Subject: Wafer handling robot drive for our 200 mm process tool

We build vacuum process tools for chip makers and need the robot drive that sits in the load-lock floor. It passes wafers between five stations set 72 degrees apart. We expect to take 300 a year. The stations do the lifting, so the robot only turns and reaches.

The arms work in vacuum; everything under the floor is in room air. The floor is 25 mm thick. Its opening is 224.2 mm, with eight M6 threads on a 250 mm circle around it. The drive must go in from above, complete. Above the flange we have 60 mm of height. Below the floor's top face we have 380 mm of depth, and 170 mm to any side of the axis.

Our blade assembly weighs 0.3 kg and carries a 53 g wafer. The weight acts 200 mm ahead of the wrist. The blade bolts to an upright face with two M4 screws 14 mm apart, and locates on a 3 mm and a 4 mm pin 50 mm apart. It needs suction through a 1/8 inch tube and a five-core sensor lead.

We need at least 350 mm of straight stroke in 2.5 s, and rotation at 60 degrees a second. The blade must return to the same place within 0.2 mm, and the wafer must stay at one height within 0.3 mm over the stroke. The tools run day and night. Our cabinet supplies 36 V and 60 W, and 24 V for sensors. It houses the drivers you specify, and cuts motor power at an emergency stop.

Please deliver each drive on a service stand, so that it can be run on a bench. Drive and stand together should stay under 18 kg.

This is a mid-priced unit: cost counts, but a stopped tool costs more. You are a precision machine shop. At this volume we will not pay for moulds or dies, and your fitters should not have to grind parts to suit each unit.

The designer's answer:

**What the tool asks of the drive**

Five stations at 72 degrees need 4 × 72 = 288 degrees of rotation. I take 300, with buffered stops 2 degrees past each end. Payload is light: 0.35 kg, or 3.5 N. Its 200 mm overhang puts 0.7 N m on the wrist, so stiffness and play matter more than strength.

Air pressure is the largest load. It pushes up under the flange, away from its seat: 0.101 N/mm² over a 229 mm circle is 4.2 kN, or about 520 N on each of the eight M6 bolts.

**Reaching in a straight line**

A slide with 350 mm of stroke would need a rail of about that length in vacuum, with its bearings close to the wafer. A belt-driven folding arm would put belts in vacuum. I choose two parallelograms in series. They keep the blade's heading, and use only ball bearings and one gear pair.

With arms of length L, swinging from 30 to 150 degrees off the line of travel, the stroke is 4 L cos 30. For 350 mm, L must be at least 101 mm. I take 114, which gives 395.

The pivots of each parallelogram are 44 mm apart. At either end of the swing the two lower arms' centre lines close to 44 sin 30 = 22 mm, and a hub of 14.5 radius then reaches to 7.5 mm from the other arm's line. A straight bar 20 wide would hit it. Both lower arms are therefore bowed outward, with their inner edges 2 mm outside their own lines, which leaves about 9 mm.

**Keeping the elbows in step and the wafer level**

Two equal gears in the elbow link tie the parallelograms together. Module 1 with 44 teeth gives exactly the 44 mm spacing. The front gear is split, and three springs push its halves apart: 3 × 5.7 N × 14 mm = 0.24 N m, or about 2 N at the wrist. That takes up the backlash.

Arms and link are milled 6061, the lower arms solid because the blade's weight twists them. Gears are hobbed from tempered 420 bar. Each pivot on which an arm turns freely has a matched pair of flanged bearings. The pair is preloaded when its inner rings are clamped, so nobody fits shims to measure.

The arms still sag a little, by an estimated 1.2 mrad at mid-stroke and 1.9 at full reach. The wrist bracket's hole for the blade's front pin is therefore 0.08 mm higher over its 50 mm, which tilts the blade up by 1.6 mrad.

**Two motions through one vacuum wall**

Motors in vacuum would have trouble losing heat. Lip seals wear and shed particles, and a magnetic coupling through a wall is springy. I use two coaxial shafts with magnetic-fluid seals. The middle shaft turns the whole turret, and the inner shaft drives the arm.

Each seal has a ring magnet between two toothed 430 pole pieces, with 18 rings of fluid in all, so each ring holds about 1/18 bar. The radial gap is 0.12 mm. Pole pieces and seal sleeve are ground, because the fits may use up half of that gap at worst. The inner shaft is magnetic 420 to close its seal's flux. The middle shaft houses that seal and must not be magnetic, so it is 304. A 430 sleeve on it serves the outer seal.

Air pushes the turret up with 0.101 × π/4 × 53² = 223 N. A 250 N wave spring pushes the same way and keeps both 6909 bearings loaded when the chamber is vented and only the turret's weight, some 70 N, acts.

**Ratio without backlash**

A full step of 1.8 degrees straight on the arm would move the wrist 7 mm at mid-stroke. A single 21:1 stage from an 18-tooth, 3 mm belt pulley needs 378 teeth, a wheel 361 mm across that cannot pass the opening.

I use two stages: an 18 to 80 tooth belt, then a 1 mm wire rope from a grooved capstan to a drum. Rope on a 140 mm circle against 25.4 mm gives 24.5:1 for rotation; a 120 mm circle gives 21:1 for extension.

| Axis | Motor torque × 0.88 × ratio | Speed | Motor speed |
|---|---|---|---|
| Rotation | 0.55 N m gives 12 N m | 60 degrees/s | 245 rpm |
| Extension | 0.55 N m gives 10 N m | 62 degrees/s | 217 rpm |

At mid-stroke 10 N m is 10 / 0.228 = 44 N at the wrist. Moving the payload takes under 1 N, so the rest covers seal drag, harness and position stiffness.

A stalled motor pulls the rope with 0.9 × 4.44 / 0.0127 = 315 N, and what remains in the slack strand brings this to about 340 N. The rope breaks at 750 N. A ball swaged on it sits in a pocket of the capstan, so it cannot creep.

**Where the motors hang**

With both motors fixed, a 72 degree turn of the turret alone would use up 72 of the arm's 120 degrees, so every turn would need both axes in step. I hang the extension drive from the rotation drum instead. The price is a moving harness.

The rotation motor hangs beside the turret, its corner 148 mm from the axis. With the turret parked near -110 degrees, everything below the flange fits a 221 mm circle lying 38 mm off the axis. The drive is lowered off centre and then slid back.

**Lines that turn with the turret**

A slip ring cannot carry suction. Four 3.2 mm lines are bonded into a ribbon that winds and unwinds in a flat spiral over 300 degrees. Its core of 48 mm bends them to 25.6 mm radius, or 8 diameters. The leads are bought for continuous flexing at 7.5.

The blade's two lines then hang in a loop that takes the arm's 60 degrees each way. They enter the hollow inner shaft through a hermetic feedthrough.

**Making 300 a year**

- Flange, housing, drums and hanger are turned from 6061, then milled.
- Drive plates are laser cut from 7.94 mm plate, with bores and seats milled.
- Small pins, pivot caps and spacers are turned 303, with the pivot spacers' ends ground.
- The harness tray is printed in PA12, which needs no mould.
- The stand is welded from 20 mm square S235 tube and held by two of the flange's own bolt holes. Its legs stand only at the back, which leaves the front open for the fixed motor.

Motors, belts, pulleys, ropes, bearings, magnets, fluid, O-rings, feedthrough and switches are bought. The cabinet needs two microstepping drivers for 36 V and 2 A a phase.

**Assembly and service**

Each seal is stacked in its bore and dosed with fluid before its shaft enters. Flange, collar and the fixed drive plate follow, then the rotation drum and its rope, the harness, the extension frame, the linkage, and last the stand. Belts tighten by slots at the motors. Spanner openings reach the rope nuts. Both home switches come out with the drums in place.

**Check against the brief**

| Target | Verdict |
|---|---|
| 288 degrees | Met: 300 |
| 350 mm stroke | Met: 395 |
| Stroke in 2.5 s | 1.9 s at full speed, leaving 0.6 s for ramps; to be tested |
| 60 degrees/s | Motor at 245 rpm; to be tested |
| 60 mm above flange | Met: 53, at the rear elbow cap |
| 380 mm below floor face | Met: 329, at the hanging loop |
| 170 mm to the side | Met: 148 |
| In through 224.2 mm, complete | Met at one turret angle, with only about 1.5 mm free all round |
| Blade face, suction, sensor lead | Met for the M4 holes 14 mm apart, the 1/8 inch tube and the five cores. The pins stay open: both pin holes are round with 0.02 mm of play, so the 50 mm between them must be held as closely, on the blade too. Unless the buyer can agree to that, the 4 mm pin's hole must become a slot, which isn't in the model yet |
| Return within 0.2 mm | To be tested |
| Wafer height within 0.3 mm | Estimated 0.2 from sag alone; the tilt from bores and seats must be added up before release; to be tested |
| 36 V, 60 W | Output at rated torque is 12 × 1.05 + 10 × 1.08 = 23 W; winding and driver losses come on top and are to be worked out from the motors' resistance; the total is to be tested |
| 24 V for sensors | Met: the home switches are 24 V types, 15 mA each |
| 18 kg with stand | About 14 by estimate; to be weighed |
| No grinding to suit | Met: bearings are bought in matched pairs, and their spacers are ground together to one length |
| No moulds or dies | Met: all that we make is machined, cut, bent, printed or welded |
| Arms in vacuum, drive in air | Parted by two fluid seals, O-rings and the feedthrough; leak rate to be tested |
| Floor's opening and M6 threads | Met: 224 mm boss, eight 6.6 mm holes |
| Running day and night | To be tested on seals, ropes and harness |
| Emergency stop | Power is cut in the cabinet; there is no brake, so the run-on is to be tested |
| Cost | Not costed |

The weak spots are these. There is no encoder, so a lost step shows only at the next homing. That stays open: the buyer has yet to say how often the tool can home, and if that is too seldom, each axis needs an encoder. The harness bend is close to its limit. The fluid gap depends on ground fits. Rigging two ropes takes a careful fitter.

design.py (build123d, millimetres) builds the pieces and their assembly, and ends with product, the parts list, where each made piece names the folder of its shop programs. Its other words: bodies: what moves as one, the first standing still; joins: how the copies of a body hold; joints: a tree, each at 0 in the pose drawn; loops: pins that close a linkage; couples: gears, screws, belts and cables; cables: drawn only; order: each copy with the way it comes from, and how far; show: about six seconds of the product at work; in_place: wound, tied or threaded where it sits; yearly: how many are made in a year; spec: the ratings, loads, sizes and flows of such a product; drives: what moves each axis; tools: tool points with their payload; tolerances: datums, sizes and fits that matter, by piece. Part 1 of 4:

FILE: design.py
"""Wafer handling robot drive for 200 mm wafers, bolted to its service stand, without its blade."""
import math

from build123d import *


def polar(r, angle, centre=(0, 0)):
    return (centre[0] + r * math.cos(math.radians(angle)), centre[1] + r * math.sin(math.radians(angle)))


def circle_of(r, count, start=0):
    return [polar(r, start + k * 360 / count) for k in range(count)]


def swung(point, angle):
    return polar(point[1], angle + 90, polar(point[0], angle))


# Axes. Levels count from the top of the flange, bearings of parts from +x.
DECK = 360                              # top of the flange over the floor
ARM, SPACING = 114, 44                  # arm length and pivot spacing of both parallelograms
HEADING = -30                           # line of the base pivots, along which the wrist runs
CRANK = 94                              # drive arm from that line
CRANK_OUT, CRANK_IN = 30, 150           # extended and retracted: 395 of stroke
SWING = 150                             # rotation to either side
OVERRUN = 2                             # from the end of a range to its buffer
SLIP = 0.03                             # clearance of pilots and slip fits, off the shaft
PRESS, EASY = 0.02, 0.02                # dowel holes are reamed undersize where the pin stays, oversize in the mate
DOWEL_PLAY = 0.4                        # along the slot of a dowel that only clocks its part
TIGHT, K5 = 0.015, 0.008                # bearing seats are bored to N7, and journals under pressed rings are k5
SMALL_K5, SLIDING = 0.004, 0.01         # a capstan's bearings are pressed on k5 journals, and slide in H7 seats
LEAD = 0.5                              # lead-in chamfers
GAP = 0.5                               # between links that pass each other

# ISO metric fasteners: pitch, clearance hole, counterbore, cap head, key
PITCH = {2.5: 0.45, 3: 0.5, 4: 0.7, 5: 0.8, 6: 1}
CLEAR = {2.5: 2.9, 3: 3.4, 4: 4.5, 5: 5.5, 6: 6.6}
COUNTERBORE = {3: 6, 4: 8, 5: 10, 6: 12.7}
CAP_HEAD = {2.5: 4.5, 3: 5.5, 4: 7, 5: 8.5, 6: 10}
HEX_KEY = {2.5: 2, 3: 2.5, 4: 3, 5: 4, 6: 5}
FLAT_HEAD, BUTTON_HEAD = 2.24, 1.9      # head diameters over the thread's
KEY_W, KEY_L, KEY_IN_SHAFT, KEY_IN_HUB = 5, 14, 3, 2.3      # DIN 6885 A 5 x 5 x 14

# Ball bearings to ISO 15: bore, outside, width
B6909, B6806, B6804, B6802, B688, B686 = (45, 68, 12), (30, 42, 7), (20, 32, 7), (15, 24, 5), (8, 16, 5), (6, 13, 3.5)
RIM_UP, RIM_W = 1, 1.1                  # flange of F6802 and F688
SMALL_RIM_W = 1                         # flange of F686
RING_UNDER = 0.025                      # once matched, a bearing's rings and flange are at most so much under their widths
PAIR_PLAY = 0.2                         # under one flange of a matched pair, so that its outer rings close on each other or on their spacer

# Flange
FLANGE_D, RIM_T = 267, 12.7
BOSS_D, FLANGE_T = 224, 28              # pilot in the chamber floor
RECESS_D, RECESS_DEPTH = 172, 8
WELL_D, WELL_DEPTH, THROAT_D, SPIGOT = 102, 15, 63, 2
CHAMBER_BOLTS, BOLT_SINK = circle_of(125, 8), 7
TEACH_HOLES, TEACH_D, TEACH_DEPTH = [polar(91, 6), polar(91, 218)], 5, 8
INDEX_HOLE, INDEX_D = polar(125, -68), 3.2
CHAMBER_RING, CHAMBER_GROOVE = (224, 3.5), (4.8, 2.7)       # O-ring bore and cord, groove width and depth
CHAMBER_SEAT = 229                      # the groove's inner wall stretches the ring by 2%, so that it stays in

# Seal housing and the outer stack in it
HOUSING_H, WAIST_D = 92, 88
NECK_D, NECK_T, FOOT_D, FOOT_T = 108, 16, 124, 12
HOUSING_SCREWS, HOUSING_GRIP = circle_of(44, 6), 7.5
HOUSING_RING, HOUSING_GROOVE = (96, 2.5), (3.3, 1.9)
PLATE_SCREWS, PLATE_SINK = [polar(53, a) for a in (15, 165, 245, 335)], 5.5
SEAL_GAP, POLE_PLAY, SLEEVE_PLAY = 0.12, 0.03, 0.02         # fluid gap, and the ground fits that keep it even: with the bearings' they take half of it at worst
WAVE_T, WAVE_SET = 2, 0.15              # wave springs: their room, and how far each crest presses in
OUTER_WAVE, INNER_WAVE = (55.5, 67, 0.8), (25, 31.4, 0.4)   # bore, outside, strip
TOOTH_PITCH, TOOTH_GROOVE, TOOTH_DEPTH, POLE_GROOVES = 1.6, 0.9, 1, 8      # 18 stages a seal, which hold over 2 bar
OUTER_POLE = dict(d=B6909[1], land=53, length=26.5, rim=62, ring=(64, 2.5), groove=3.15)
INNER_POLE = dict(d=37, land=23, length=16, rim=33, ring=(34.5, 1.5), groove=2)
OUTER_MAGNET, INNER_MAGNET = (56, 67.8, 8), (25, 36.8, 6)
STACK_PLAY = 0.5                        # under each seal, so that the wave spring alone preloads both bearings of its shaft
Z_OUTER_TOP = -FLANGE_T - SPIGOT
Z_OUTER_MAGNET = Z_OUTER_TOP - B6909[2] - OUTER_POLE["length"]
Z_OUTER_END = Z_OUTER_MAGNET - OUTER_MAGNET[2] - OUTER_POLE["length"] - STACK_PLAY - B6909[2]
Z_FOOT = -FLANGE_T - HOUSING_H

# Collar
COLLAR_D, COLLAR_T, DISH_D, DISH_DEPTH = 145, 6, 68, 8
COLLAR_HUB_D, COLLAR_H, COLLAR_BORE = 98, 13, 29.5
RING_BORE, RING_T = 38, 3.5
COLLAR_SCREW_R, COLLAR_TEACH = 26, polar(66, -54)
BRACKET_SKEW = 20                       # of the pivot line from the idler bracket's front face

# Middle shaft and the inner stack in it
MIDDLE_HEAD_D, MIDDLE_HEAD_T, MIDDLE_SHOULDER_D, MIDDLE_LIP_D = 61, 9, 51, 26
SLEEVE_RING, SLEEVE_GROOVE, Z_SLEEVE_RING = (42.5, 1.5), 2, -48      # O-ring under the seal sleeve
SPACER_BORE, SPACER_L, SHIELD_ROOM = 33.5, 3, (38.5, 1)     # spacer and collar bear on the outer ring of the 6806 only
Z_INNER_TOP, Z_INNER_END = -COLLAR_H - SPIGOT, -109.5
Z_SPACER = Z_INNER_TOP - B6806[2] - SPACER_L
Z_INNER_MAGNET = Z_SPACER - INNER_POLE["length"]
Z_POLE_STEP = Z_INNER_MAGNET - INNER_MAGNET[2] - INNER_POLE["length"] - STACK_PLAY
KM9, KM4 = (45, 1.5, 65, 10), (20, 1, 32, 6)                # DIN 981 lock nuts: thread, pitch, outside, height
RELIEF_W, NUT_TAIL = 3.15, 2

# Inner shaft
INNER_HEAD_D, INNER_SHOULDER_D, INNER_WAIST_D = 28, 32.5, 22.5
INNER_BORES, Z_BORE_STEP = (13, 11.5), -117                 # drilled from both ends
INNER_SPIGOT_D, INNER_SPIGOT_H, Z_INNER_TAIL = 15, 3, -229
WINDOW_W, WINDOW_L, Z_WINDOW, WINDOW_BEARING = 8, 17, -3.5, 120
HUB_SCREW_R, HUB_SINK, HUB_SLOT_DEPTH = 10.7, 8, 5
SLEEVE_BORE, SLEEVE_D = 20.5, 23.8
FEED_THREAD, FEED_AF, FEED_NUT_L, FEED_LIP = (18, 1), 22, 6, 2.5       # union nut M18 x 1 on the shaft's tail
FEED_FLANGE, FEED_PILOT, FEED_BOSS, FEED_FLATS, FEED_RING = (16.5, 3), 5, (12, 13), 10, (13, 1)
FEED_LANE, FEED_PLUG, FEED_SOCKET = 2.8, (5.2, 12), 5
FEED_STUB, FEED_BARB_D, FEED_ROOT, FERRULE = (2, 7.5), 2.4, 1.5, (3, 3.8, 7)       # a ferrule is crimped over the tube on each barbed stub, and on the stub's root
TAIL_CLAMP, TAIL_TROUGH, TAIL_JAW, TAIL_SCREW_Y = (8, 27, 25), 13, (10, 7), 9.5    # each half; the jaw's width and length

# Idler bracket and its base plate
IDLER = polar(SPACING, BRACKET_SKEW)
BASE_X, BASE_Y, BASE_T = (22, 58), (-37, 29), 6.5
BRACKET_W, BRACKET_FRONT, POST_BACK, Z_BRACKET, BRACKET_NOSE_T = 33, -26, -6, 33, 9
LONG_SCREWS, LONG_SINK = [(IDLER[0] + x, -21.3) for x in (-9.5, 9.5)], 9
BRACKET_SCREWS, BRACKET_SINK = [(IDLER[0] + x, -13) for x in (-8, 8)], 7.5
BRACKET_DOWEL, BASE_DOWEL, BASE_SCREWS = (IDLER[0], -21.3), (53, 24), [(30, -31.5), (50, -31.5), (53, -1)]
PIN_HEAD_D, PIN_SINK, PIN_SEAT, SPANNER_HOLES = 20, 4.5, 3, circle_of(7.5, 2, 80)

# Arms
Z_LOWER, LOWER_T = BASE_T + GAP, 14.5
HUB_R, DRIVE_HUB_R, DRIVE_HUB_H = 14.5, 15, 23
DRIVE_BOW, IDLER_BOW, BOW_IN, BOW_FROM, BOW_THROAT, THROAT_R = 30, 22, 2, 22, 32, 7
CLIP_X, CLIP_SCREW_Z, CLIP_Z, CLIP_BORE, CLIP_T = (31, 81), 4, 12, 6, 1
Z_LINK, LINK_R, LINK_T, LID_T = Z_LOWER + LOWER_T + GAP, 25, 10, 3
LID_SCREWS = [(SPACING / 2, y) for y in (-19, 19)]
MODULE, TEETH, GEAR_W, BACKLASH, GEAR_ROOM_R = 1, 44, 5.5, 0.04, 23.5
SPLIT_W, SPLIT_PLAY = 2, 0.1            # the sprung half of the front gear, and its end play under the arm
SPLIT = math.degrees(2 * BACKLASH / (MODULE * TEETH))       # each half turns so far, to its own flank of the rear gear
GEAR_SPRING, GEAR_SPRING_R, GEAR_SPRINGS = (1.7, 2.5, 8), 14, (90, 210, 330)       # bore, outside and fitted length; 3 x 5.7 N hold 0.24 N m, or 2 N at the wrist
SPRING_POCKET, POCKET_SHIFT = (2.6, 9.4), 1.1               # width and travel; each half's pocket runs on past one end of the spring
Z_GEAR, TIMING = Z_LINK + B6802[2] + GAP, 180 / TEETH + SPLIT
TIMING_HOLE_D, TIMING_HOLE_R = 2, 18    # the gears' holes face each other when the arms stand square to the link
SHOULDER_D, GEAR_SEAT, GEAR_SCREW_R, ELBOW_RECESS_D, ELBOW_RECESS = 17.5, 5.5, 5, 24, 3
GEAR_FLATS, FLAT_W, FLAT_BEVEL, FLAT_CORNER, TENON_L = 12, 8, 20, 1.7, 5.7       # two flats key each gear to its arm
FLAT_PLAY = 0.07                        # between the milled flats and their seat, off the shaft
GEAR_DOWEL, GEAR_DOWELS = (2.5, 10), circle_of(5.3, 2)      # tight in gear and arm, they carry the torque without play
CAP_D, CAP_T, CAP_PULL = 24, 3, 0.3
Z_UPPER, UPPER_T, FOREARM_T, KNEE_X = Z_LINK + LINK_T + LID_T + GAP, 16, 12.5, 32
TIP_R, FOREARM_SKEW, FOREARM_TAPER, KNEE_OUT, KNEE_IN = 8.5, 12.5, 2.4, 85, 81
FORK_T, FORK_DEPTH, WRIST_CAP_L, FORK_BOSS_D, FORK_BOSS = 2.5, 10.5, 30, 7.8, 0.25
WRIST_SCREWS = [(24, y) for y in (-6, 6)]
WRIST_PIN_D, WRIST_PIN_HEAD, WRIST_PIN_THREAD = B686[0] - 0.01, (9, 1.2), 9.5
LUG_R, BAR_Y, BAR_T = 8.5, 10, 6                            # wrist bracket, which holds the upper arms parallel
LUG_T = 2 * (B686[2] - SMALL_RIM_W)
BLADE_HOLES = (15, 29)
BLADE_TRIM, BLADE_DOWEL_DEPTH = 0.08, 4.5                   # the front dowel stands higher by the arms' mean sag, which keeps the wafer within 0.2 of one height
BLADE_DOWELS = [(3, (-3, -BLADE_TRIM / 2)), (4, (47, BLADE_TRIM / 2))]       # two sizes far apart set the blade's pitch, one way round

# Belts and capstans, the same for both axes
BELT_PITCH, SMALL_TEETH, LARGE_TEETH, BELT_CENTRES, BELT_W, BELT_T = 3, 18, 80, 73.6, 9, 1.3
PULLEY_LIFT, PULLEY_HUB, PULLEY_W, PULLEY_SCREW = 0.5, 7.5, 10, 3.5
MOTOR_W, MOTOR_L, MOTOR_FLANGE, MOTOR_PILOT, MOTOR_SHAFT, MOTOR_SHAFT_L = 57, 54, 5, 38.1, 6.35, 25     # NEMA 23
MOTOR_HOLES = [(x * 23.57, y * 23.57) for x in (-1, 1) for y in (-1, 1)]
SOCKET_BEARING, SOCKET_Z, SOCKET_OUT, PLUG_L, PLUG_W = 190, -45, 34, 12, 14
TENSION_SLOT, SHAFT_FLAT, MOTOR_THROAT = 2, 0.5, 28
CAPSTAN_D, CAPSTAN_SHOULDER, CAPSTAN_PLAY, ROPE_D = 25, 10.4, 0.2, 1
CAPSTAN_BODY_D, BARREL_L = 16, 20
GROOVE_PITCH, GROOVE_DEPTH, GROOVE_FLOOR = 1.25, 0.35, 0.3  # a left-hand 90 degree helix, down which the rope runs anticlockwise
ROPE_CIRCLE = CAPSTAN_D - 2 * GROOVE_DEPTH - GROOVE_FLOOR + math.sqrt(2) * ROPE_D
ROPE_SLOT, POCKET_PLAY = 1.2, 0.1       # slots take the rope under the surface, to the pockets of its ball and its nipple
BALL_D, BALL_BLEND, BALL_SWEEP = 3.2, 6, 45                 # the slot leaves the groove over that radius, so many degrees to either side of the ball
BALL_FLOOR = ((ROPE_CIRCLE - ROPE_D) / 2 - BALL_BLEND) * math.cos(math.radians(BALL_SWEEP)) + BALL_BLEND
PLATE_T = 7.94                          # 5/16 inch plate

# Fixed plate and rotation drive
PLATE_BEARING = -5
Z_PLATE = Z_FOOT + FOOT_T
CAPSTAN_R, CAPSTAN_BEARING, MOTOR_BEARING = 87, -60, 210
CAPSTAN = polar(CAPSTAN_R, CAPSTAN_BEARING)
MOTOR = polar(BELT_CENTRES, MOTOR_BEARING, CAPSTAN)
TAB_W, LOBE_R, LOBE_SIDES, NOTCH_Y = 58, 126, (-36, 20), -114
WING = [(-72, 55), (-108, 14), (-108, -68)]
PRONG_X, PRONG_Y = 64, (-50, 30)
HOOK_H, HOOK_SPAN, HOOK_W, HOOK_WALL, HOOK_TOE = 65, 57, 40, (15, 29), 12       # capstan bracket
HOOK_SCREWS, HOOK_DOWELS = [(22, y) for y in (-7.5, 7.5)], [(22, y) for y in (-15, 15)]
FRAME_DOWEL = 5

# Cable drums with their anchors, flags and stops
# Each flag comes to its switch at one end of the range, so that homing always runs one way.
# The rope's whole turns on the capstan leave more than two dead turns beside its ball at either end of the range; middle is the ball's level.
ROTATION_DRUM = dict(d=139, h=27, web=11.5, bore=45, hub=58, top=-135, flag=48, home=180, stop=56, pin=145, anchor=54, turns=9, middle=-13)
EXTENSION_DRUM = dict(d=119, h=22, web=8, bore=20, hub=40, top=-203, flag=38, home=-60, stop=46, pin=180, anchor=44, turns=6, middle=-11.25)
DRUM_RIM, DRUM_LIP, DRUM_NOSE_D, DRUM_NOSE_H, DRUM_BEARING = 5, 2, 52, 3.5, 120
ANCHOR, ANCHOR_X, ANCHOR_SCREW, STUD_THREAD, STUD_SHANK = (15, 8, 14), 12, 4.7, 30, 10
STUD_BACK, STUD_DEPTH = 16, 10          # from the anchor and the web to the middle of the stud, which can be let out by 5 and drawn in by 10
ROPE_SPRING, SPRING_STOP = (6.4, 9.6, 16.25), (3.2, 5, 16)  # the nuts are run up to the stop sleeve and backed off half a turn: 107 N
STUD_WASHER, M3_NUT = (3.2, 9, 0.8), (3, 5.5, 2.4)
NIPPLE, NIPPLE_SINK, Z_NIPPLE = (4, 5), 3.2, -4.5           # the barrel on the rope's upper end, and the depth of its slot
STUD_WINDOW, WINDOW_END = 3.5, 100      # through the rim; its floor curves on to that bearing
RIM_BLEND, BLEND_OUT, RIM_CUTTER_D = 16, 0.02, 40           # both ends leave the rim over that radius, which a disc cutter runs out of
SPANNER_NOTCH_X, SPANNER_NOTCH_W, SPANNER_NOTCH_H = -11.5, 12, 8.5      # in the rotation drum's rim, beside the stud's nuts
FLAG_SET = 0.3                          # inward, which centres the straight flag's sweep in its switch
FLAG_T, FLAG_BEND, FLAG_FOOT, FLAG_FOOT_W, FLAG_H, FLAG_SCREWS = 0.91, 1, 13, 14, 9.5, [(-9, -3.5), (-9, 3.5)]
SWITCH_EARS, SWITCH_EAR_T, SWITCH_BEARING, KEY_HOLE_D = 9.5, 3, 90, 4.5
STOP_D, STOP_L, STOP_OUT, BUFFER_D, BUFFER_L = 6, 20, 12, 10, 9

# Extension frame
FRAME_BEARING = 0
HANGER_D, HANGER_BORE, HANGER_FLOOR, HANGER_SPIGOT_D, HANGER_SEAT = 90, 70, 4, 30, 1.5
HANGER_SCREWS, HANGER_SINK = circle_of(40, 6, 30), 4.5
CORE_D, CORE_BORE, CORE_H, CORE_SCREWS = 48, 25.5, 18, circle_of(20, 6, 15)        # the hanger's waist, round which the harness is wound
Z_TOP_PLATE, WALL_H = -188, 39
Z_BOTTOM_PLATE = Z_TOP_PLATE - WALL_H - PLATE_T
WALLS, WALL_L, WALL_T, WALL_SCREWS, WALL_SINK = [(-15, -68), (-15, 68)], 46, 10, (-17, 17), 5.2
FRAME_CAPSTAN, FRAME_MOTOR_BEARING, FRAME_HOLE_D = (76, 0), 120, 44
FRAME_MOTOR = polar(BELT_CENTRES, FRAME_MOTOR_BEARING, FRAME_CAPSTAN)
FRAME_BACK, BACK_BEARING, BACK_END, FRAME_NOSE = 64, 216, 21, (94, 20)     # the harness comes down over the back edge
SPANNER_WINDOW_D, SPANNER_WINDOW_X = 32, 11                 # under the extension rope's nuts
FRAME_CLIP_SCREW, LEAD_CLIP_BORE = (-52, 12), 3             # holds the motor's lead under the bottom plate
POST_H, POST_T, POST_W, POST_SCREWS = 26, 13, 34, [(22, -10), (22, 10)]

# Harness, board and fittings
# Four lines, bonded to a ribbon, stand on edge in a flat spiral between the fixed guide and the turning tray, and are clamped at both its ends.
# The spiral is 0.7 m long. It works between 2.2 and 3 turns; it would lie all against the guide at 1.9, and be tight at 3.3.
LINE_D, LINES, LINE_BEND, SQUEEZE = 3.2, 4, 10.5, 0.3
LANE, EXIT_LANE, EXIT_BEARING = 4, -10, 225                 # the parted lines' spacing, and their middle and bearing where they leave the tray
TRAY_D, TRAY_T, TRAY_SCREWS, TRAY_SLOT = 140, 2.5, circle_of(55, 3, 15), (-15, 12)
KEEPER_R, KEEPER_GAP, SPIRAL_END_R, SPIRAL_TURNS = 33, 3.7, 31, 2      # the keeper holds the ribbon's inner end against the hanger
EXIT_SLOT, EXIT_SLOT_AT, EXIT_CLAMP_X = (15, 26), (31, -6), 48
GUIDE_BEARING, GUIDE_R, GUIDE_T, GUIDE_H, GATE = 125, 65, 5, 12, 4.5
GUIDE_LANE, GUIDE_CLAMP_Z, GUIDE_SLOT = 56, -14, (8, 22)    # the ribbon goes out through the gate, and up the first post through the fixed plate
GUIDE_POST, GUIDE_POST_SCREWS, GUIDE_LUG_R, GUIDE_LUG_BEARING = (10, 32, 56), (-6, 6), 80, 114
GUIDE_NOTCH_BEARING, GUIDE_NOTCH = 80, (14, 7)              # lets a spanner swing on the rotation rope's nuts
CLAMP, CLAMP_GROOVE, CLAMP_SCREWS = (8, 31, 6), 16, (-11.5, 11.5)
Z_LOOP = -340                           # the blade's two lines hang in a loop from the inner shaft to the turret, and take only the extension's 60 degrees each way
BOARD_AT, BOARD_SIZE, BOARD_T, BOARD_LIFT = (-78, -30), (56, 72), 1.6, 5
BOARD_HOLES = [(x, y) for x in (-24, 24) for y in (-32, 32)]
SOCKETS = {"J1": (-16, -8), "J2": (8, -25), "J3": (9, 25), "J4": (15, 1), "J5": (15, 13), "J6": (-8, 25)}
SUCTION_PORT = (-53, 45)

# Stand
TUBE, TUBE_WALL, STAND_X, STAND_FRONT, STAND_BACK, CAP_HEAD_T = 20, 1.5, 125, -90, 128, 2
RAIL_HOLES, CROSS_HOLE_X, STAND_HOLE_D = [(-75.5, 0), (121.5, -3)], 102, 4.5
CRUSH_D = 9                             # sleeve that keeps each bolt from crushing its rail
LEG_L = DECK - RIM_T - 2 * TUBE

# Worked out from the above
Z_HANGER = ROTATION_DRUM["top"] - ROTATION_DRUM["web"] + HANGER_SEAT
Z_TRAY = Z_TOP_PLATE + PLATE_T
Z_GUIDE = Z_PLATE - GUIDE_POST[2] - GUIDE_H
GUIDE_POSTS = [((GUIDE_R + GUIDE_POST[0] / 2, GUIDE_LANE), 0), (polar(GUIDE_LUG_R, GUIDE_LUG_BEARING), GUIDE_LUG_BEARING)]
GUIDE_HOLES = [swung(polar(y, bearing + 90, middle), GUIDE_BEARING) for middle, bearing in GUIDE_POSTS for y in GUIDE_POST_SCREWS]
Z_EXTENSION_HUB = Z_TOP_PLATE - 1
TAIL_GRIP = FEED_BOSS[1] - FEED_FLANGE[1] - FEED_LIP - GAP
HANGER_H = Z_HANGER - Z_TRAY
Z_ROTATION_NUT = Z_HANGER
Z_EXTENSION_NUT = EXTENSION_DRUM["top"] - EXTENSION_DRUM["web"]
Z_MIDDLE_KEY, Z_INNER_KEY = Z_ROTATION_NUT + KEY_L, Z_EXTENSION_NUT + KEY_L
TOOTHED_L = (POLE_GROOVES + 1) * TOOTH_PITCH - TOOTH_GROOVE
PIVOT_SPACER_L = LOWER_T - 2 * B6802[2]
BELT_RATIO = LARGE_TEETH / SMALL_TEETH
ROTATION_RATIO, EXTENSION_RATIO = ((drum["d"] + ROPE_D) / ROPE_CIRCLE for drum in (ROTATION_DRUM, EXTENSION_DRUM))
EXTENSION_DRUM_BEARING = HEADING + CRANK + WINDOW_BEARING
COLLAR_BEARING = HEADING - BRACKET_SKEW
COLLAR_CLOCK = DRUM_BEARING - COLLAR_BEARING
BASE_SLOT_BEARING = math.degrees(math.atan2(BASE_DOWEL[1] - BRACKET_DOWEL[1], BASE_DOWEL[0] - BRACKET_DOWEL[0]))
DOWN, UP = (Align.CENTER, Align.CENTER, Align.MAX), (Align.CENTER, Align.CENTER, Align.MIN)
THROUGH = 70


def stop_pins(drum, middle, half_range):
    """The two fixed pins whose buffers the drum's pin meets just past its range."""
    touch = 2 * math.degrees(math.asin((STOP_D + BUFFER_D) / 4 / drum["stop"]))
    return [polar(drum["stop"], middle + side * (half_range + OVERRUN + touch)) for side in (-1, 1)]


ROTATION_STOPS = stop_pins(ROTATION_DRUM, SWITCH_BEARING + 180, SWING)
EXTENSION_STOPS = stop_pins(EXTENSION_DRUM, 0, (CRANK_IN - CRANK_OUT) / 2)
# Both switches come out with the drums in place: one hangs on a dowel and a bolt from above; a key reaches the other through plate and drum at mid-travel.
SWITCH_DOWEL, SWITCH_BOLT = (polar(ROTATION_DRUM["flag"] + side * SWITCH_EARS, SWITCH_BEARING) for side in (-1, 1))
SWITCH_SCREWS = [(side * SWITCH_EARS - EXTENSION_DRUM["flag"], 0) for side in (-1, 1)]
WALL_HOLES = [(x + dx, y) for x, y in WALLS for dx in WALL_SCREWS]
EXIT_CLAMP_SCREWS = [swung((EXIT_CLAMP_X, EXIT_LANE + y), EXIT_BEARING) for y in CLAMP_SCREWS]
BACK_CLAMP_SCREWS = [swung((FRAME_BACK, y), BACK_BEARING) for y in CLAMP_SCREWS]

# From the inner face of each pulley's plate to the middle of the capstan's barrel
ROTATION_BALL, EXTENSION_BALL = (abs(drum["top"] + drum["middle"] - z) for drum, z in ((ROTATION_DRUM, Z_PLATE), (EXTENSION_DRUM, Z_TOP_PLATE - WALL_H)))


# Features

def above(points, z):
    return Locations(*[(x, y, z) for x, y in points])


def below(points, z):
    return Locations(*[Location((x, y, z), (180, 0, 0)) for x, y in points])


def hole(d, depth=THROUGH, lead=0):
    Cylinder(d / 2, depth, align=DOWN, mode=Mode.SUBTRACT)
    if lead:
        Cone(d / 2, d / 2 + lead, lead, align=DOWN, mode=Mode.SUBTRACT)


def tapped(m, depth):
    """A blind thread, drilled two pitches deeper."""
    hole(m, depth)
    hole(m - PITCH[m], depth + 2 * PITCH[m])


def counterbored(m, sink):
    hole(CLEAR[m])
    hole(COUNTERBORE[m], sink)


def countersunk(m, depth=THROUGH):
    hole(CLEAR[m], depth)
    Cone(CLEAR[m] / 2, FLAT_HEAD * m / 2, (FLAT_HEAD * m - CLEAR[m]) / 2, align=DOWN, mode=Mode.SUBTRACT)


def turned(*corners):
    """A body of revolution about z. Each corner is a diameter, a height and, if it has one, its chamfer."""
    with BuildSketch(Plane.XZ) as section:
        Polygon(*[(c[0] / 2, c[1]) for c in corners], align=None)
        for d, z, size in (c for c in corners if len(c) == 3):
            chamfer(section.vertices().sort_by_distance((d / 2, z, 0))[0], size)
    revolve(section.sketch, Axis.Z)


def ring(bore, d, z0, z1, mode=Mode.ADD):
    with BuildSketch(Plane.XY.offset(z0)) as section:
        Circle(d / 2)
        Circle(bore / 2, mode=Mode.SUBTRACT)
    extrude(section.sketch, z1 - z0, mode=mode)


def wrapped(*circles):
    """The outline that runs anticlockwise round circles (x, y, r), and is hollow where r is negative."""
    spans = []
    for (ax, ay, ar), (bx, by, br) in zip(circles, circles[1:] + circles[:1]):
        out = math.degrees(math.atan2(by - ay, bx - ax) - math.acos((ar - br) / math.hypot(bx - ax, by - ay)))
        spans.append((polar(ar, out, (ax, ay)), polar(br, out, (bx, by))))
    with BuildSketch() as outline:
        with BuildLine():
            for (start, end), (onward, _) in zip(spans, spans[1:] + spans[:1]):
                TangentArc(end, onward, tangent=Line(start, end) % 1)
        make_face()
    return outline.sketch


def handed(circles, side):
    return wrapped(*[(x, y * side, r) for x, y, r in circles[::side]])


def rounded(corners, r):
    with BuildSketch() as outline:
        Polygon(*corners, align=None)
        fillet(outline.vertices(), r)
    return outline.sketch


def slots(points, width, travel, bearing, top, depth):
    with BuildSketch(Plane.XY.offset(top)) as cut:
        with Locations(*points):
            SlotCenterToCenter(travel, width, rotation=bearing)
    extrude(cut.sketch, -depth, mode=Mode.SUBTRACT)


def shaft_slot(z, length, width, floor):
    """A round-ended slot along a shaft, open toward +x."""
    with BuildSketch(Plane.YZ.offset(floor)) as cut:
        with Locations((0, z)):
            SlotOverall(length, width, rotation=90)
    extrude(cut.sketch, THROUGH, mode=Mode.SUBTRACT)


def threaded_end(nut, z, seat):
    """Corners from a drum's seat, over the relief, to the end of a lock nut's thread; the nut bears at z."""
    d, pitch, _, height = nut
    root = d - 1.6 * pitch
    return [(seat, z + 2), (root, z + 2), (root, z + 2 - RELIEF_W), (d, z + 2 - RELIEF_W), (d, z - height - NUT_TAIL, 0.75 * pitch)]


def flanged_seat(sink=RIM_W):
    """The seat of an F6802 bearing, with its flange sunk into the face."""
    hole(B6802[1] + 2 * RIM_UP + GAP, sink)
    with Locations((0, 0, -sink)):
        hole(B6802[1] - TIGHT, lead=0.3)


def flatted(d, across):
    with BuildSketch() as outline:
        Circle(d / 2)
        Rectangle(2 * d, across, mode=Mode.INTERSECT)
        fillet(outline.vertices().filter_by(lambda v: abs(v.Y) > 1), FLAT_CORNER)
    return outline.sketch


def gear_seat(face, thickness):
    """Seen from the gear: the flatted seat for its shaft, two dowel holes, four screw holes, and the recess for their heads."""
    extrude(face * flatted(B6802[0], GEAR_FLATS), -GEAR_SEAT, mode=Mode.SUBTRACT)
    extrude(face * offset(flatted(B6802[0], GEAR_FLATS), LEAD, mode=Mode.PRIVATE), -LEAD, taper=45, mode=Mode.SUBTRACT)
    with Locations(face):
        with above(circle_of(GEAR_SCREW_R, 4, 45), 0):
            hole(CLEAR[2.5])
        with above(GEAR_DOWELS, 0):
            hole(GEAR_DOWEL[0] - PRESS / 2)
        with below([(0, 0)], -thickness):
            hole(ELBOW_RECESS_D, ELBOW_RECESS)


def gear_tenon(end):
    """Seen from a gear shaft's end: two flats, bevelled to clear the seat's corners, two dowel holes, and four threads for its screws."""
    corner = (FLAT_W / 2, (GEAR_FLATS - FLAT_PLAY) / 2)
    bevel = polar(6, -FLAT_BEVEL, corner)
    with BuildSketch() as waste:
        Polygon((-bevel[0], bevel[1]), (-corner[0], corner[1]), corner, bevel, (0, B6802[0]), align=None)
        mirror(about=Plane.XZ)
    extrude(end * waste.sketch, -TENON_L, mode=Mode.SUBTRACT)
    with Locations(end):
        with above(circle_of(GEAR_SCREW_R, 4, 45), 0):
            tapped(2.5, 7)
        with above(GEAR_DOWELS, 0):
            hole(GEAR_DOWEL[0] - PRESS, GEAR_DOWEL[1] / 2 + 1, 0.2)


# Flange, housing and seals

def make_flange():
    with BuildPart() as flange:
        turned((THROAT_D, -WELL_DEPTH, LEAD), (WELL_D, -WELL_DEPTH), (WELL_D, -RECESS_DEPTH, LEAD), (RECESS_D, -RECESS_DEPTH), (RECESS_D, 0, LEAD),
               (FLANGE_D, 0, LEAD), (FLANGE_D, -RIM_T, LEAD), (BOSS_D, -RIM_T), (BOSS_D, -FLANGE_T, 1), (B6909[1] - SLIP, -FLANGE_T),
               (B6909[1] - SLIP, Z_OUTER_TOP, LEAD), (THROAT_D, Z_OUTER_TOP))
        ring(CHAMBER_SEAT, CHAMBER_SEAT + 2 * CHAMBER_GROOVE[0], -RIM_T, CHAMBER_GROOVE[1] - RIM_T, Mode.SUBTRACT)
        with above(CHAMBER_BOLTS, 0):
            counterbored(6, BOLT_SINK)
        with above(TEACH_HOLES, 0):
            hole(TEACH_D, TEACH_DEPTH)
        with above([INDEX_HOLE], 0):
            hole(INDEX_D)
        with above([swung(p, PLATE_BEARING) for p in HOUSING_SCREWS], -WELL_DEPTH):
            counterbored(5, FLANGE_T - WELL_DEPTH - HOUSING_GRIP)
    return flange.part


def make_seal_housing():
    lip = Z_OUTER_END - WAVE_T + FLANGE_T
    with BuildPart() as housing:
        turned((B6909[1], 0, 1), (NECK_D, 0, LEAD), (NECK_D, -NECK_T), (WAIST_D, -NECK_T), (WAIST_D, FOOT_T - HOUSING_H), (FOOT_D, FOOT_T - HOUSING_H),
               (FOOT_D, -HOUSING_H, LEAD), (OUTER_POLE["rim"], -HOUSING_H, LEAD), (OUTER_POLE["rim"], lip), (B6909[1], lip))
        ring(HOUSING_RING[0], HOUSING_RING[0] + 2 * HOUSING_GROOVE[0], -HOUSING_GROOVE[1], 0, Mode.SUBTRACT)
        with above(HOUSING_SCREWS, 0):
            tapped(5, 10)
        with below(PLATE_SCREWS, -HOUSING_H):
            hole(CLEAR[5], FOOT_T)
            hole(COUNTERBORE[5], PLATE_SINK)
        with below(ROTATION_STOPS, -HOUSING_H):
            hole(STOP_D - PRESS, STOP_L - STOP_OUT + 1, 0.3)
        with below([SWITCH_DOWEL], -HOUSING_H):
            hole(3 - PRESS, 8.5, 0.3)
        with below([SWITCH_BOLT], -HOUSING_H):
            hole(CLEAR[3], FOOT_T)
    return housing.part


def ring_seat(pole):
    """Middle of a pole piece's O-ring groove, over the face that lies on the magnet."""
    return pole["length"] / 3


def pole_piece(pole):
    """Its teeth hold the rings of magnetic fluid; its rim takes the air's thrust. It stands on the magnet at z = 0."""
    bore, d, tooth = pole["land"] + 2 * SEAL_GAP, pole["d"] - POLE_PLAY, TOOTH_PITCH - TOOTH_GROOVE
    top, toothed = pole["length"], TOOTHED_L
    with BuildPart() as piece:
        turned((bore, 0), (d, 0, LEAD), (d, top, LEAD), (pole["rim"], top), (pole["rim"], toothed), (bore, toothed))
        ring(pole["ring"][0], d + 1, ring_seat(pole) - pole["groove"] / 2, ring_seat(pole) + pole["groove"] / 2, Mode.SUBTRACT)
        for k in range(POLE_GROOVES):
            ring(bore - 1, bore + 2 * TOOTH_DEPTH, k * TOOTH_PITCH + tooth, (k + 1) * TOOTH_PITCH, Mode.SUBTRACT)
    return piece.part


def make_outer_pole_piece():
    return pole_piece(OUTER_POLE)


def make_inner_pole_piece():
    return pole_piece(INNER_POLE)


def sleeve(bore, d, length, edge=0.3):
    with BuildPart() as piece:
        turned((bore, 0, edge), (d, 0, edge), (d, length, edge), (bore, length, edge))
    return piece.part


def make_seal_sleeve():
    """Magnetic steel, which closes the outer seal's flux; it also parts the inner rings, so that the nut can clamp the drum hard."""
    return sleeve(B6909[0] + K5 + SLEEVE_PLAY, OUTER_POLE["land"], Z_OUTER_TOP - Z_OUTER_END - 2 * B6909[2], LEAD)


def make_bearing_spacer():
    """It passes the air's thrust on the inner seal to the outer ring of the upper bearing."""
    d, (room, depth) = B6806[1] - 0.1, SHIELD_ROOM
    with BuildPart() as spacer:
        turned((SPACER_BORE, 0, 0.2), (d, 0, 0.3), (d, SPACER_L, 0.3), (room, SPACER_L), (room, SPACER_L - depth), (SPACER_BORE, SPACER_L - depth))
    return spacer.part


def make_drum_sleeve():
    return sleeve(SLEEVE_BORE, SLEEVE_D, Z_INNER_END - Z_EXTENSION_HUB)


# Shafts and collar; the origin of each lies on the axis, level with the top of the flange.
# The inner shaft is magnetic, to close its seal's flux; the middle shaft, which houses that seal, must not be.

def make_middle_shaft():
    d, journal, end, lip = B6909[0] + K5, B6909[0] - SLIP, Z_ROTATION_NUT - KM9[3] - NUT_TAIL, Z_INNER_END - WAVE_T
    with BuildPart() as shaft:
        turned((B6806[1], -COLLAR_H, LEAD), (MIDDLE_HEAD_D, -COLLAR_H, LEAD), (MIDDLE_HEAD_D, -COLLAR_H - MIDDLE_HEAD_T, LEAD), (MIDDLE_SHOULDER_D, -COLLAR_H - MIDDLE_HEAD_T),
               (MIDDLE_SHOULDER_D, Z_OUTER_TOP), (d, Z_OUTER_TOP), (d, Z_OUTER_END + LEAD), (journal, Z_OUTER_END), *threaded_end(KM9, Z_ROTATION_NUT, journal),
               (MIDDLE_LIP_D, end, LEAD), (MIDDLE_LIP_D, lip), (B6804[1], lip), (B6804[1], Z_POLE_STEP, LEAD), (INNER_POLE["d"], Z_POLE_STEP),
               (INNER_POLE["d"], Z_SPACER - STACK_PLAY, 1), (B6806[1], Z_SPACER - STACK_PLAY))
        ring(SLEEVE_RING[0], d + 1, Z_SLEEVE_RING - SLEEVE_GROOVE / 2, Z_SLEEVE_RING + SLEEVE_GROOVE / 2, Mode.SUBTRACT)
        shaft_slot(Z_MIDDLE_KEY, KEY_L, KEY_W, B6909[0] / 2 - KEY_IN_SHAFT)
        with above(circle_of(COLLAR_SCREW_R, 6), -COLLAR_H):
            tapped(4, MIDDLE_HEAD_T)
        with above([polar(COLLAR_SCREW_R, 30)], -COLLAR_H):
            hole(3 - PRESS, 7, 0.3)
    return shaft.part


def make_inner_shaft():
    """It steps down from the upper bearing's shoulder, so that nothing but the seal's land comes near the pole pieces, and each ring is tight on its own seat only.
    The nut clamps drum, sleeve and lower inner ring against the waist. The wave spring lifts that bearing's free outer ring, and with it the shaft against the upper bearing."""
    upper, lower, journal, land = B6806[0] + K5, B6804[0] + K5, B6804[0] - SLIP, INNER_POLE["land"]
    spigot, top, shoulder, waist = INNER_SPIGOT_D - SLIP, Z_LOWER + INNER_SPIGOT_H, Z_INNER_TOP - B6806[2], Z_INNER_END + B6804[2]
    thread, (tail, pitch), (wide, narrow) = threaded_end(KM4, Z_EXTENSION_NUT, journal), FEED_THREAD, INNER_BORES
    root, end = tail - 1.6 * pitch, thread[-1][1]
    with BuildPart() as shaft:
        turned((wide, top), (spigot, top, 0.3), (spigot, Z_LOWER), (INNER_HEAD_D, Z_LOWER, LEAD), (INNER_HEAD_D, Z_INNER_TOP + LEAD), (upper, Z_INNER_TOP + LEAD, LEAD), (upper, shoulder),
               (INNER_SHOULDER_D, shoulder), (INNER_SHOULDER_D, Z_SPACER + GAP), (land, Z_SPACER + GAP), (land, Z_POLE_STEP), (INNER_WAIST_D, Z_POLE_STEP - 2), (INNER_WAIST_D, waist),
               (lower, waist), (lower, Z_INNER_END + LEAD), (journal, Z_INNER_END), *thread, (root, end), (root, end - RELIEF_W), (tail, end - RELIEF_W), (tail, Z_INNER_TAIL, 0.75 * pitch),
               (narrow, Z_INNER_TAIL), (narrow, Z_BORE_STEP - 0.27), (wide, Z_BORE_STEP))
        shaft_slot(Z_INNER_KEY, KEY_L, KEY_W, B6804[0] / 2 - KEY_IN_SHAFT)
        shaft_slot(Z_WINDOW, WINDOW_L, WINDOW_W, 0)
        with above(circle_of(HUB_SCREW_R, 4, 45), Z_LOWER):
            tapped(3, 6)
        with above([(-HUB_SCREW_R, 0)], Z_LOWER):
            hole(3 - PRESS, 7, 0.3)
    return shaft.part


def make_collar():
    room, depth = SHIELD_ROOM
    with BuildPart() as collar:
        turned((COLLAR_BORE, -DISH_DEPTH, LEAD), (DISH_D, -DISH_DEPTH), (DISH_D, 0, LEAD), (COLLAR_D, 0, LEAD), (COLLAR_D, -COLLAR_T, LEAD), (COLLAR_HUB_D, -COLLAR_T),
               (COLLAR_HUB_D, -COLLAR_H, LEAD), (B6806[1] - SLIP, -COLLAR_H), (B6806[1] - SLIP, Z_INNER_TOP, 0.3), (room, Z_INNER_TOP), (room, Z_INNER_TOP + depth),
               (COLLAR_BORE, Z_INNER_TOP + depth))
        with above(circle_of(COLLAR_SCREW_R, 6, COLLAR_CLOCK), -DISH_DEPTH):
            hole(CLEAR[4])
        slots([polar(COLLAR_SCREW_R, COLLAR_CLOCK + 30)], 3 + EASY, DOWEL_PLAY, COLLAR_CLOCK + 30, 0, COLLAR_H)
        with above([COLLAR_TEACH], 0):
            hole(INDEX_D)
        with above([LONG_SCREWS[0], BASE_SCREWS[0]], 0):
            tapped(3, 7)
        with above([LONG_SCREWS[1], *BASE_SCREWS[1:]], 0):
            hole(3)
        with above([IDLER], 0):
            tapped(4, 8.5)
        with above([BRACKET_DOWEL, BASE_DOWEL], 0):
            hole(4 - PRESS, COLLAR_T, 0.3)
    return collar.part


def make_collar_ring():
    with BuildPart() as piece:
        turned((RING_BORE, 0), (DISH_D - 1, 0, 0.3), (DISH_D - 1, RING_T, LEAD), (RING_BORE, RING_T, 1.5))
        with above(circle_of(COLLAR_SCREW_R, 6), RING_T):
            countersunk(4)
    return piece.part


# Linkage

def make_base_plate():
    (x0, x1), (y0, y1) = BASE_X, BASE_Y
    with BuildPart() as plate:
        extrude(rounded([(x0, y0), (x1, y0), (x1, y1), (x0, y1)], 1), BASE_T)
        with above([IDLER], 0):
            Cylinder(SHOULDER_D / 2, Z_LOWER, align=UP)
        with above([IDLER], Z_LOWER):
            hole(B6802[0], PIN_SEAT + GAP, 0.3)
            hole(CLEAR[4])
        with above(LONG_SCREWS, BASE_T):
            hole(CLEAR[3])
        with above(BRACKET_SCREWS, BASE_T):
            hole(4)
        with above([BRACKET_DOWEL], BASE_T):
            hole(4 + EASY)
        slots([BASE_DOWEL], 4 + EASY, DOWEL_PLAY, BASE_SLOT_BEARING, BASE_T, BASE_T)
        with above(BASE_SCREWS, BASE_T):
            countersunk(3)
    return plate.part


def make_idler_bracket():
    top, r = Z_BRACKET - BASE_T, BRACKET_W / 2
    with BuildPart() as bracket:
        extrude(wrapped((*IDLER, r), (IDLER[0] - r + 0.5, BRACKET_FRONT + 0.5, 0.5), (IDLER[0] + r - 0.5, BRACKET_FRONT + 0.5, 0.5)), top)
        with Locations((IDLER[0], POST_BACK)):
            Box(2 * BRACKET_W, THROUGH, top - BRACKET_NOSE_T, align=(Align.CENTER, Align.MIN, Align.MIN), mode=Mode.SUBTRACT)
        with above([IDLER], top):
            hole(PIN_HEAD_D, lead=LEAD)
        with above(LONG_SCREWS, top):
            counterbored(3, LONG_SINK)
        with above(BRACKET_SCREWS, top):
            counterbored(4, BRACKET_SINK)
        with above([BRACKET_DOWEL], top):
            hole(4 + EASY)
    return bracket.part


def make_idler_pin():
    head, shoulder, end = Z_BRACKET - GAP - Z_LOWER, LOWER_T, -PIN_SEAT
    with BuildPart() as pin:
        turned((CLEAR[4], end), (B6802[0] - SLIP, end, LEAD), (B6802[0] - SLIP, shoulder), (SHOULDER_D, shoulder), (SHOULDER_D, shoulder + 2), (PIN_HEAD_D - SLIP, shoulder + 2, LEAD),
               (PIN_HEAD_D - SLIP, head, LEAD), (COUNTERBORE[4], head), (COUNTERBORE[4], head - PIN_SINK), (CLEAR[4], head - PIN_SINK))
        with above(SPANNER_HOLES, head):
            hole(2.5, 3)
    return pin.part


def lower_arm(bow, side, base_r):
    """A bar bowed to one side, so that the other arm's hubs pass inside it. It is solid, because the blade's weight twists it."""
    throat = BOW_IN - THROAT_R
    extrude(handed([(0, 0, base_r), (BOW_THROAT, throat, -THROAT_R), (ARM - BOW_THROAT, throat, -THROAT_R), (ARM, 0, HUB_R),
                    (ARM - BOW_FROM, bow - 2, 2), (BOW_FROM, bow - 2, 2)], side), LOWER_T)


def make_drive_arm():
    with BuildPart() as arm:
        lower_arm(DRIVE_BOW, 1, DRIVE_HUB_R)
        Cylinder(DRIVE_HUB_R, DRIVE_HUB_H, align=UP)
        with below([(0, 0)], 0):
            hole(INNER_SPIGOT_D, INNER_SPIGOT_H + GAP, LEAD)
            hole(6)
        with above(circle_of(HUB_SCREW_R, 4, WINDOW_BEARING + 45), DRIVE_HUB_H):
            counterbored(3, HUB_SINK)
        slots([polar(-HUB_SCREW_R, WINDOW_BEARING)], 3 + EASY, DOWEL_PLAY, WINDOW_BEARING, HUB_SLOT_DEPTH, HUB_SLOT_DEPTH)
        gear_seat(Pos(ARM, 0, LOWER_T), LOWER_T)
        with Locations(*[Location((x, DRIVE_BOW, CLIP_SCREW_Z), (-90, 0, 0)) for x in CLIP_X]):
            tapped(3, 6)
    return arm.part


def make_idler_arm():
    with BuildPart() as arm:
        lower_arm(IDLER_BOW, -1, HUB_R)
        with above([(0, 0), (ARM, 0)], LOWER_T):
            flanged_seat(RIM_W + PAIR_PLAY)
        with below([(0, 0), (ARM, 0)], 0):
            flanged_seat()
    return arm.part


def link_blank(thickness, room_from, room_to):
    """Half of the elbow link: a flat oval with the room for both gears."""
    with BuildSketch() as oval:
        with Locations((SPACING / 2, 0)):
            SlotCenterToCenter(SPACING, 2 * LINK_R)
    extrude(oval.sketch, thickness)
    with BuildSketch(Plane.XY.offset(room_from)) as room:
        with Locations((0, 0), (SPACING, 0)):
            Circle(GEAR_ROOM_R)
        fillet(room.vertices().filter_by_position(Axis.X, SPACING / 2 - 1, SPACING / 2 + 1), 2)
    extrude(room.sketch, room_to - room_from, mode=Mode.SUBTRACT)


def make_elbow_link():
    with BuildPart() as link:
        link_blank(LINK_T, B6802[2], LINK_T)
        with below([(0, 0), (SPACING, 0)], 0):
            flanged_seat()
        with above(LID_SCREWS, LINK_T):
            hole(2.5)
    return link.part


def make_elbow_lid():
    with BuildPart() as lid:
        link_blank(LID_T, 0, Z_GEAR + GEAR_W + GAP - Z_LINK - LINK_T)
        with above([(0, 0), (SPACING, 0)], LID_T):
            hole(SHOULDER_D + 1.5)
        with above(LID_SCREWS, LID_T):
            countersunk(2.5)
    return lid.part


def gear_teeth(width, timing):
    """Involute teeth, 20 degrees, with one tooth on +x, and a timing hole at the bearing timing."""
    pitch_r = MODULE * TEETH / 2
    base_r, root_r, tip_r = pitch_r * math.cos(math.radians(20)), pitch_r - 1.25 * MODULE, pitch_r + MODULE
    involute = lambda r: math.tan(math.acos(base_r / r)) - math.acos(base_r / r)
    half = lambda r: math.degrees((math.pi * MODULE / 2 - BACKLASH) / (2 * pitch_r) + involute(pitch_r) - involute(r))
    with BuildSketch() as teeth:
        with BuildLine():
            for a in (k * 360 / TEETH for k in range(TEETH)):
                rising, falling = ([polar(r, a + side * half(r)) for r in (root_r, pitch_r, tip_r)] for side in (-1, 1))
                ThreePointArc(*rising)
                RadiusArc(rising[2], falling[2], -tip_r)
                ThreePointArc(*falling)
                RadiusArc(falling[0], polar(root_r, a + 360 / TEETH - half(root_r)), -root_r)
        make_face()
    extrude(teeth.sketch, width)
    with above([polar(TIMING_HOLE_R, timing)], width):
        hole(TIMING_HOLE_D)


def spring_pockets(way, turn=0):
    """Middle and bearing of each pocket in one half of the front gear; it ends at the spring on one side, and has room for its free length on the other."""
    return [(swung((GEAR_SPRING_R, way * POCKET_SHIFT), angle + turn), angle + turn + 90) for angle in GEAR_SPRINGS]


def make_rear_gear_shaft():
    """Screwed into the drive arm; the rear upper arm turns on its top."""
    d, foot, shoulder = B6802[0] - SLIP, Z_LOWER + LOWER_T - GEAR_SEAT + CAP_PULL - Z_GEAR, Z_UPPER - Z_GEAR
    top = shoulder + LOWER_T - CAP_PULL
    with BuildPart() as shaft:
        turned((0, foot), (d, foot, LEAD), (d, -GAP), (SHOULDER_D, -GAP), (SHOULDER_D, shoulder), (d, shoulder), (d, top, LEAD), (0, top))
        gear_teeth(GEAR_W, -90)
        gear_tenon(Location((0, 0, foot), (180, 0, 0)))
        with Locations((0, 0, top)):
            tapped(4, 10)
    return shaft.part

def make_front_gear_shaft():
    """Screwed into the front upper arm; the idler arm turns on its foot, and the split gear lies on its teeth."""
    d, foot, top, width = B6802[0] - SLIP, Z_LOWER + CAP_PULL - Z_GEAR, Z_UPPER + GEAR_SEAT - Z_GEAR, GEAR_W - SPLIT_W
    with BuildPart() as shaft:
        turned((0, foot), (d, foot, LEAD), (d, -GAP), (SHOULDER_D, -GAP), (SHOULDER_D, width), (d, width), (d, top, LEAD), (0, top))
        gear_teeth(width, -90 - TIMING)
        for middle, bearing in spring_pockets(-1):
            slots([middle], *SPRING_POCKET, bearing, width, SPRING_POCKET[0] / 2)
        gear_tenon(Pos(0, 0, top))
        with below([(0, 0)], foot):
            tapped(4, 10)
    return shaft.part


def make_split_gear():
    """Three springs turn it against the front gear, so that the two halves grip the rear gear's teeth from both sides.
    It is wound up by one tooth, and a pin through both timing holes holds it so until it is in mesh."""
    top = Z_UPPER - SPLIT_PLAY - (Z_GEAR + GEAR_W - SPLIT_W)
    with BuildPart() as gear:
        gear_teeth(SPLIT_W, -90 - TIMING)
        Cylinder(SHOULDER_D / 2, top, align=UP)
        with below([(0, 0)], 0):
            hole(B6802[0], lead=0.3)
        for middle, bearing in spring_pockets(1, 2 * SPLIT):
            slots([middle], *SPRING_POCKET, bearing, SPRING_POCKET[0] / 2, SPRING_POCKET[0] / 2)
    return gear.part


def make_pivot_spacer():
    """Ground to length together with the outer spacer, so that a matched pair of bearings has its preload once the inner rings are clamped."""
    return sleeve(B6802[0] + 0.1, SHOULDER_D, PIVOT_SPACER_L, 0.2)


def make_outer_pivot_spacer():
    """Between the outer rings; its rib holds the inner spacer in line for the shaft."""
    d, bore, rib, top = B6802[1] - 0.1, 21.5, SHOULDER_D + GAP, PIVOT_SPACER_L
    with BuildPart() as spacer:
        turned((bore, 0), (d, 0, 0.2), (d, top, 0.2), (bore, top), (bore, top - 1), (rib, top - 1, 0.3), (rib, 1, 0.3), (bore, 1))
    return spacer.part


def make_pivot_cap():
    with BuildPart() as cap:
        turned((0, 0), (SHOULDER_D, 0), (SHOULDER_D, GAP), (CAP_D, GAP), (CAP_D, CAP_T, 0.8), (0, CAP_T))
        with Locations((0, 0, CAP_T)):
            countersunk(4)
    return cap.part


def forearm(side):
    """The wrist pivot of an upper arm, with x up the middle of its tapered forearm."""
    return Location((ARM, 0), (0, 0, 180 - side * FOREARM_SKEW))


def forearm_r(along):
    return TIP_R + along * math.sin(math.radians(FOREARM_TAPER))


def upper_arm(side):
    """A dog-leg that steps down at its knee and ends in the lower half of the wrist fork."""
    knee = lambda along, flank, r: (*polar(forearm_r(along) - r, 180 - FOREARM_SKEW - flank * (90 + FOREARM_TAPER), polar(along, 180 - FOREARM_SKEW, (ARM, 0))), r)
    extrude(handed([(0, 0, HUB_R), knee(KNEE_IN, -1, -4), (ARM, 0, TIP_R), knee(KNEE_OUT, 1, 1)], side), UPPER_T)
    with Locations((KNEE_X, 0, FOREARM_T)):
        Box(ARM, ARM, UPPER_T, align=(Align.MIN, Align.CENTER, Align.MIN), mode=Mode.SUBTRACT)
    with Locations(forearm(side)):
        for length, z in ((WRIST_CAP_L, FOREARM_T - FORK_T), (FORK_DEPTH, FORK_T)):
            with Locations((length, 0, z)):
                Box(THROUGH, THROUGH, UPPER_T, align=(Align.MAX, Align.CENTER, Align.MIN), mode=Mode.SUBTRACT)
        Cylinder(FORK_BOSS_D / 2, FORK_T + FORK_BOSS, align=UP)
        with above([(0, 0)], FOREARM_T):
            hole(WRIST_PIN_D - PRESS)
        with above(WRIST_SCREWS, FOREARM_T):
            hole(2.5)


def make_rear_upper_arm():
    with BuildPart() as arm:
        upper_arm(-1)
        with above([(0, 0)], UPPER_T):
            flanged_seat(UPPER_T - LOWER_T + RIM_W + PAIR_PLAY)
        with below([(0, 0)], 0):
            flanged_seat()
    return arm.part


def make_front_upper_arm():
    with BuildPart() as arm:
        upper_arm(1)
        gear_seat(Rot(0, 0, TIMING) * Rot(180, 0, 0), UPPER_T)
    return arm.part


def make_wrist_cap():
    with BuildPart() as cap:
        extrude(wrapped((0, 0, TIP_R), (KNEE_IN, 0, forearm_r(KNEE_IN))), FORK_T)
        split(bisect_by=Plane.YZ.offset(WRIST_CAP_L - 0.2), keep=Keep.BOTTOM)
        Cylinder(FORK_BOSS_D / 2, FORK_BOSS, align=DOWN)
        with above([(0, 0)], FORK_T):
            hole(B686[0] + EASY)
        with above(WRIST_SCREWS, FORK_T):
            countersunk(2.5)
    return cap.part


def make_wrist_pin():
    """Pressed into the fork from below; a screw in its top clamps the inner rings between fork and cap."""
    (head, t), top = WRIST_PIN_HEAD, FOREARM_T - CAP_PULL
    with BuildPart() as pin:
        turned((0, -t), (head, -t, 0.3), (head, 0), (WRIST_PIN_D, 0), (WRIST_PIN_D, top, 0.3), (0, top))
        with Locations((0, 0, top)):
            hole(4, WRIST_PIN_THREAD)
            hole(4 - PITCH[4])
    return pin.part


def make_wrist_bracket():
    """Two lugs for the forks, and the face that the blade arm is screwed to. Each lug lies between the flanges of a matched pair of bearings.
    The blade lifts the rear lug and presses the front one down, each against a flange; the other flange has play."""
    lug = (FOREARM_T - LUG_T) / 2
    with BuildPart() as bracket:
        with BuildSketch(Plane.XY.offset(lug)) as lugs:
            with Locations((0, 0), (SPACING, 0)):
                Circle(LUG_R)
                Rectangle(2 * LUG_R, BAR_Y, align=(Align.CENTER, Align.MAX))
            with Locations((SPACING / 2, -BAR_Y)):
                Rectangle(SPACING + 2 * LUG_R, BAR_T, align=(Align.CENTER, Align.MAX))
            fillet(lugs.vertices().filter_by_position(Axis.Y, -BAR_Y, -BAR_Y).filter_by_position(Axis.X, 0, SPACING), 3.5)
        extrude(amount=LUG_T)
        with Locations((SPACING / 2, -BAR_Y)):
            Box(SPACING + 2 * LUG_R, BAR_T, FOREARM_T, align=(Align.CENTER, Align.MAX, Align.MIN))
        for face, z, rear, front in ((above, lug + LUG_T, 0, PAIR_PLAY), (below, lug, PAIR_PLAY, 0)):
            for x, sink in ((0, rear), (SPACING, front)):
                with face([(x, 0)], z):
                    if sink:
                        hole(B686[1] + 2 * RIM_UP + GAP, sink)
                    with Locations((0, 0, -sink)):
                        hole(B686[1] - TIGHT, lead=0.2)
        with Locations(Location((0, -BAR_Y - BAR_T, FOREARM_T / 2), (90, 0, 0))):
            with above([(x, 0) for x in BLADE_HOLES], 0):
                hole(CLEAR[4], BAR_T)
            for d, point in BLADE_DOWELS:
                with above([point], 0):
                    hole(d + EASY, BLADE_DOWEL_DEPTH, 0.3)
    return bracket.part


# Drives

def on_hook(points):
    return [swung((CAPSTAN_R + x, y), CAPSTAN_BEARING) for x, y in points]


def on_motor(points):
    return [(MOTOR[0] + x, MOTOR[1] + y) for x, y in points]


def on_board(points):
    return [(BOARD_AT[0] + x, BOARD_AT[1] + y) for x, y in points]


def on_post(points):
    return [(FRAME_MOTOR[0] + x, FRAME_MOTOR[1] + y) for x, y in (swung(p, FRAME_MOTOR_BEARING) for p in points)]


def make_fixed_plate():
    left, right, front, fork = MOTOR[0] - TAB_W / 2, MOTOR[0] + TAB_W / 2, MOTOR[1] - TAB_W / 2, WAIST_D / 2 + 0.2
    lobe = [swung((LOBE_R, y), CAPSTAN_BEARING) for y in LOBE_SIDES]
    with BuildPart() as plate:
        extrude(rounded([(left, front), (right, front), (right, NOTCH_Y), (lobe[0][0] - 7, NOTCH_Y), *lobe, *[(PRONG_X, y) for y in PRONG_Y], (0, PRONG_Y[1]),
                         (0, WING[0][1]), *WING, (left - 12, WING[-1][1]), (left, WING[-1][1] - 12)], 5), PLATE_T)
        with BuildSketch():
            with Locations((0, WAIST_D / 2)):
                SlotCenterToCenter(WAIST_D, 2 * fork, rotation=90)
        extrude(amount=PLATE_T, mode=Mode.SUBTRACT)
        slots([MOTOR], MOTOR_PILOT + 1.2, TENSION_SLOT, MOTOR_BEARING, PLATE_T, PLATE_T)
        slots(on_motor(MOTOR_HOLES), CLEAR[4], TENSION_SLOT, MOTOR_BEARING, PLATE_T, PLATE_T)
        with below([CAPSTAN], 0):
            hole(B688[1] + SLIDING, lead=0.3)
        with above(on_hook(HOOK_SCREWS), PLATE_T):
            hole(CLEAR[5])
        with above(on_hook(HOOK_DOWELS[:1]), PLATE_T):
            hole(FRAME_DOWEL + EASY)
        slots(on_hook(HOOK_DOWELS[1:]), FRAME_DOWEL + EASY, DOWEL_PLAY, CAPSTAN_BEARING + 90, PLATE_T, PLATE_T)
        slots([swung((GUIDE_R + GAP - GUIDE_SLOT[0] / 2, GUIDE_LANE), GUIDE_BEARING)], GUIDE_SLOT[0], GUIDE_SLOT[1] - GUIDE_SLOT[0], GUIDE_BEARING + 90, PLATE_T, PLATE_T)
        with above(GUIDE_HOLES, PLATE_T):
            hole(CLEAR[4])
        with above([*PLATE_SCREWS, SUCTION_PORT], PLATE_T):
            hole(5)
        with above(on_board(BOARD_HOLES), PLATE_T):
            hole(3)
    return plate.part
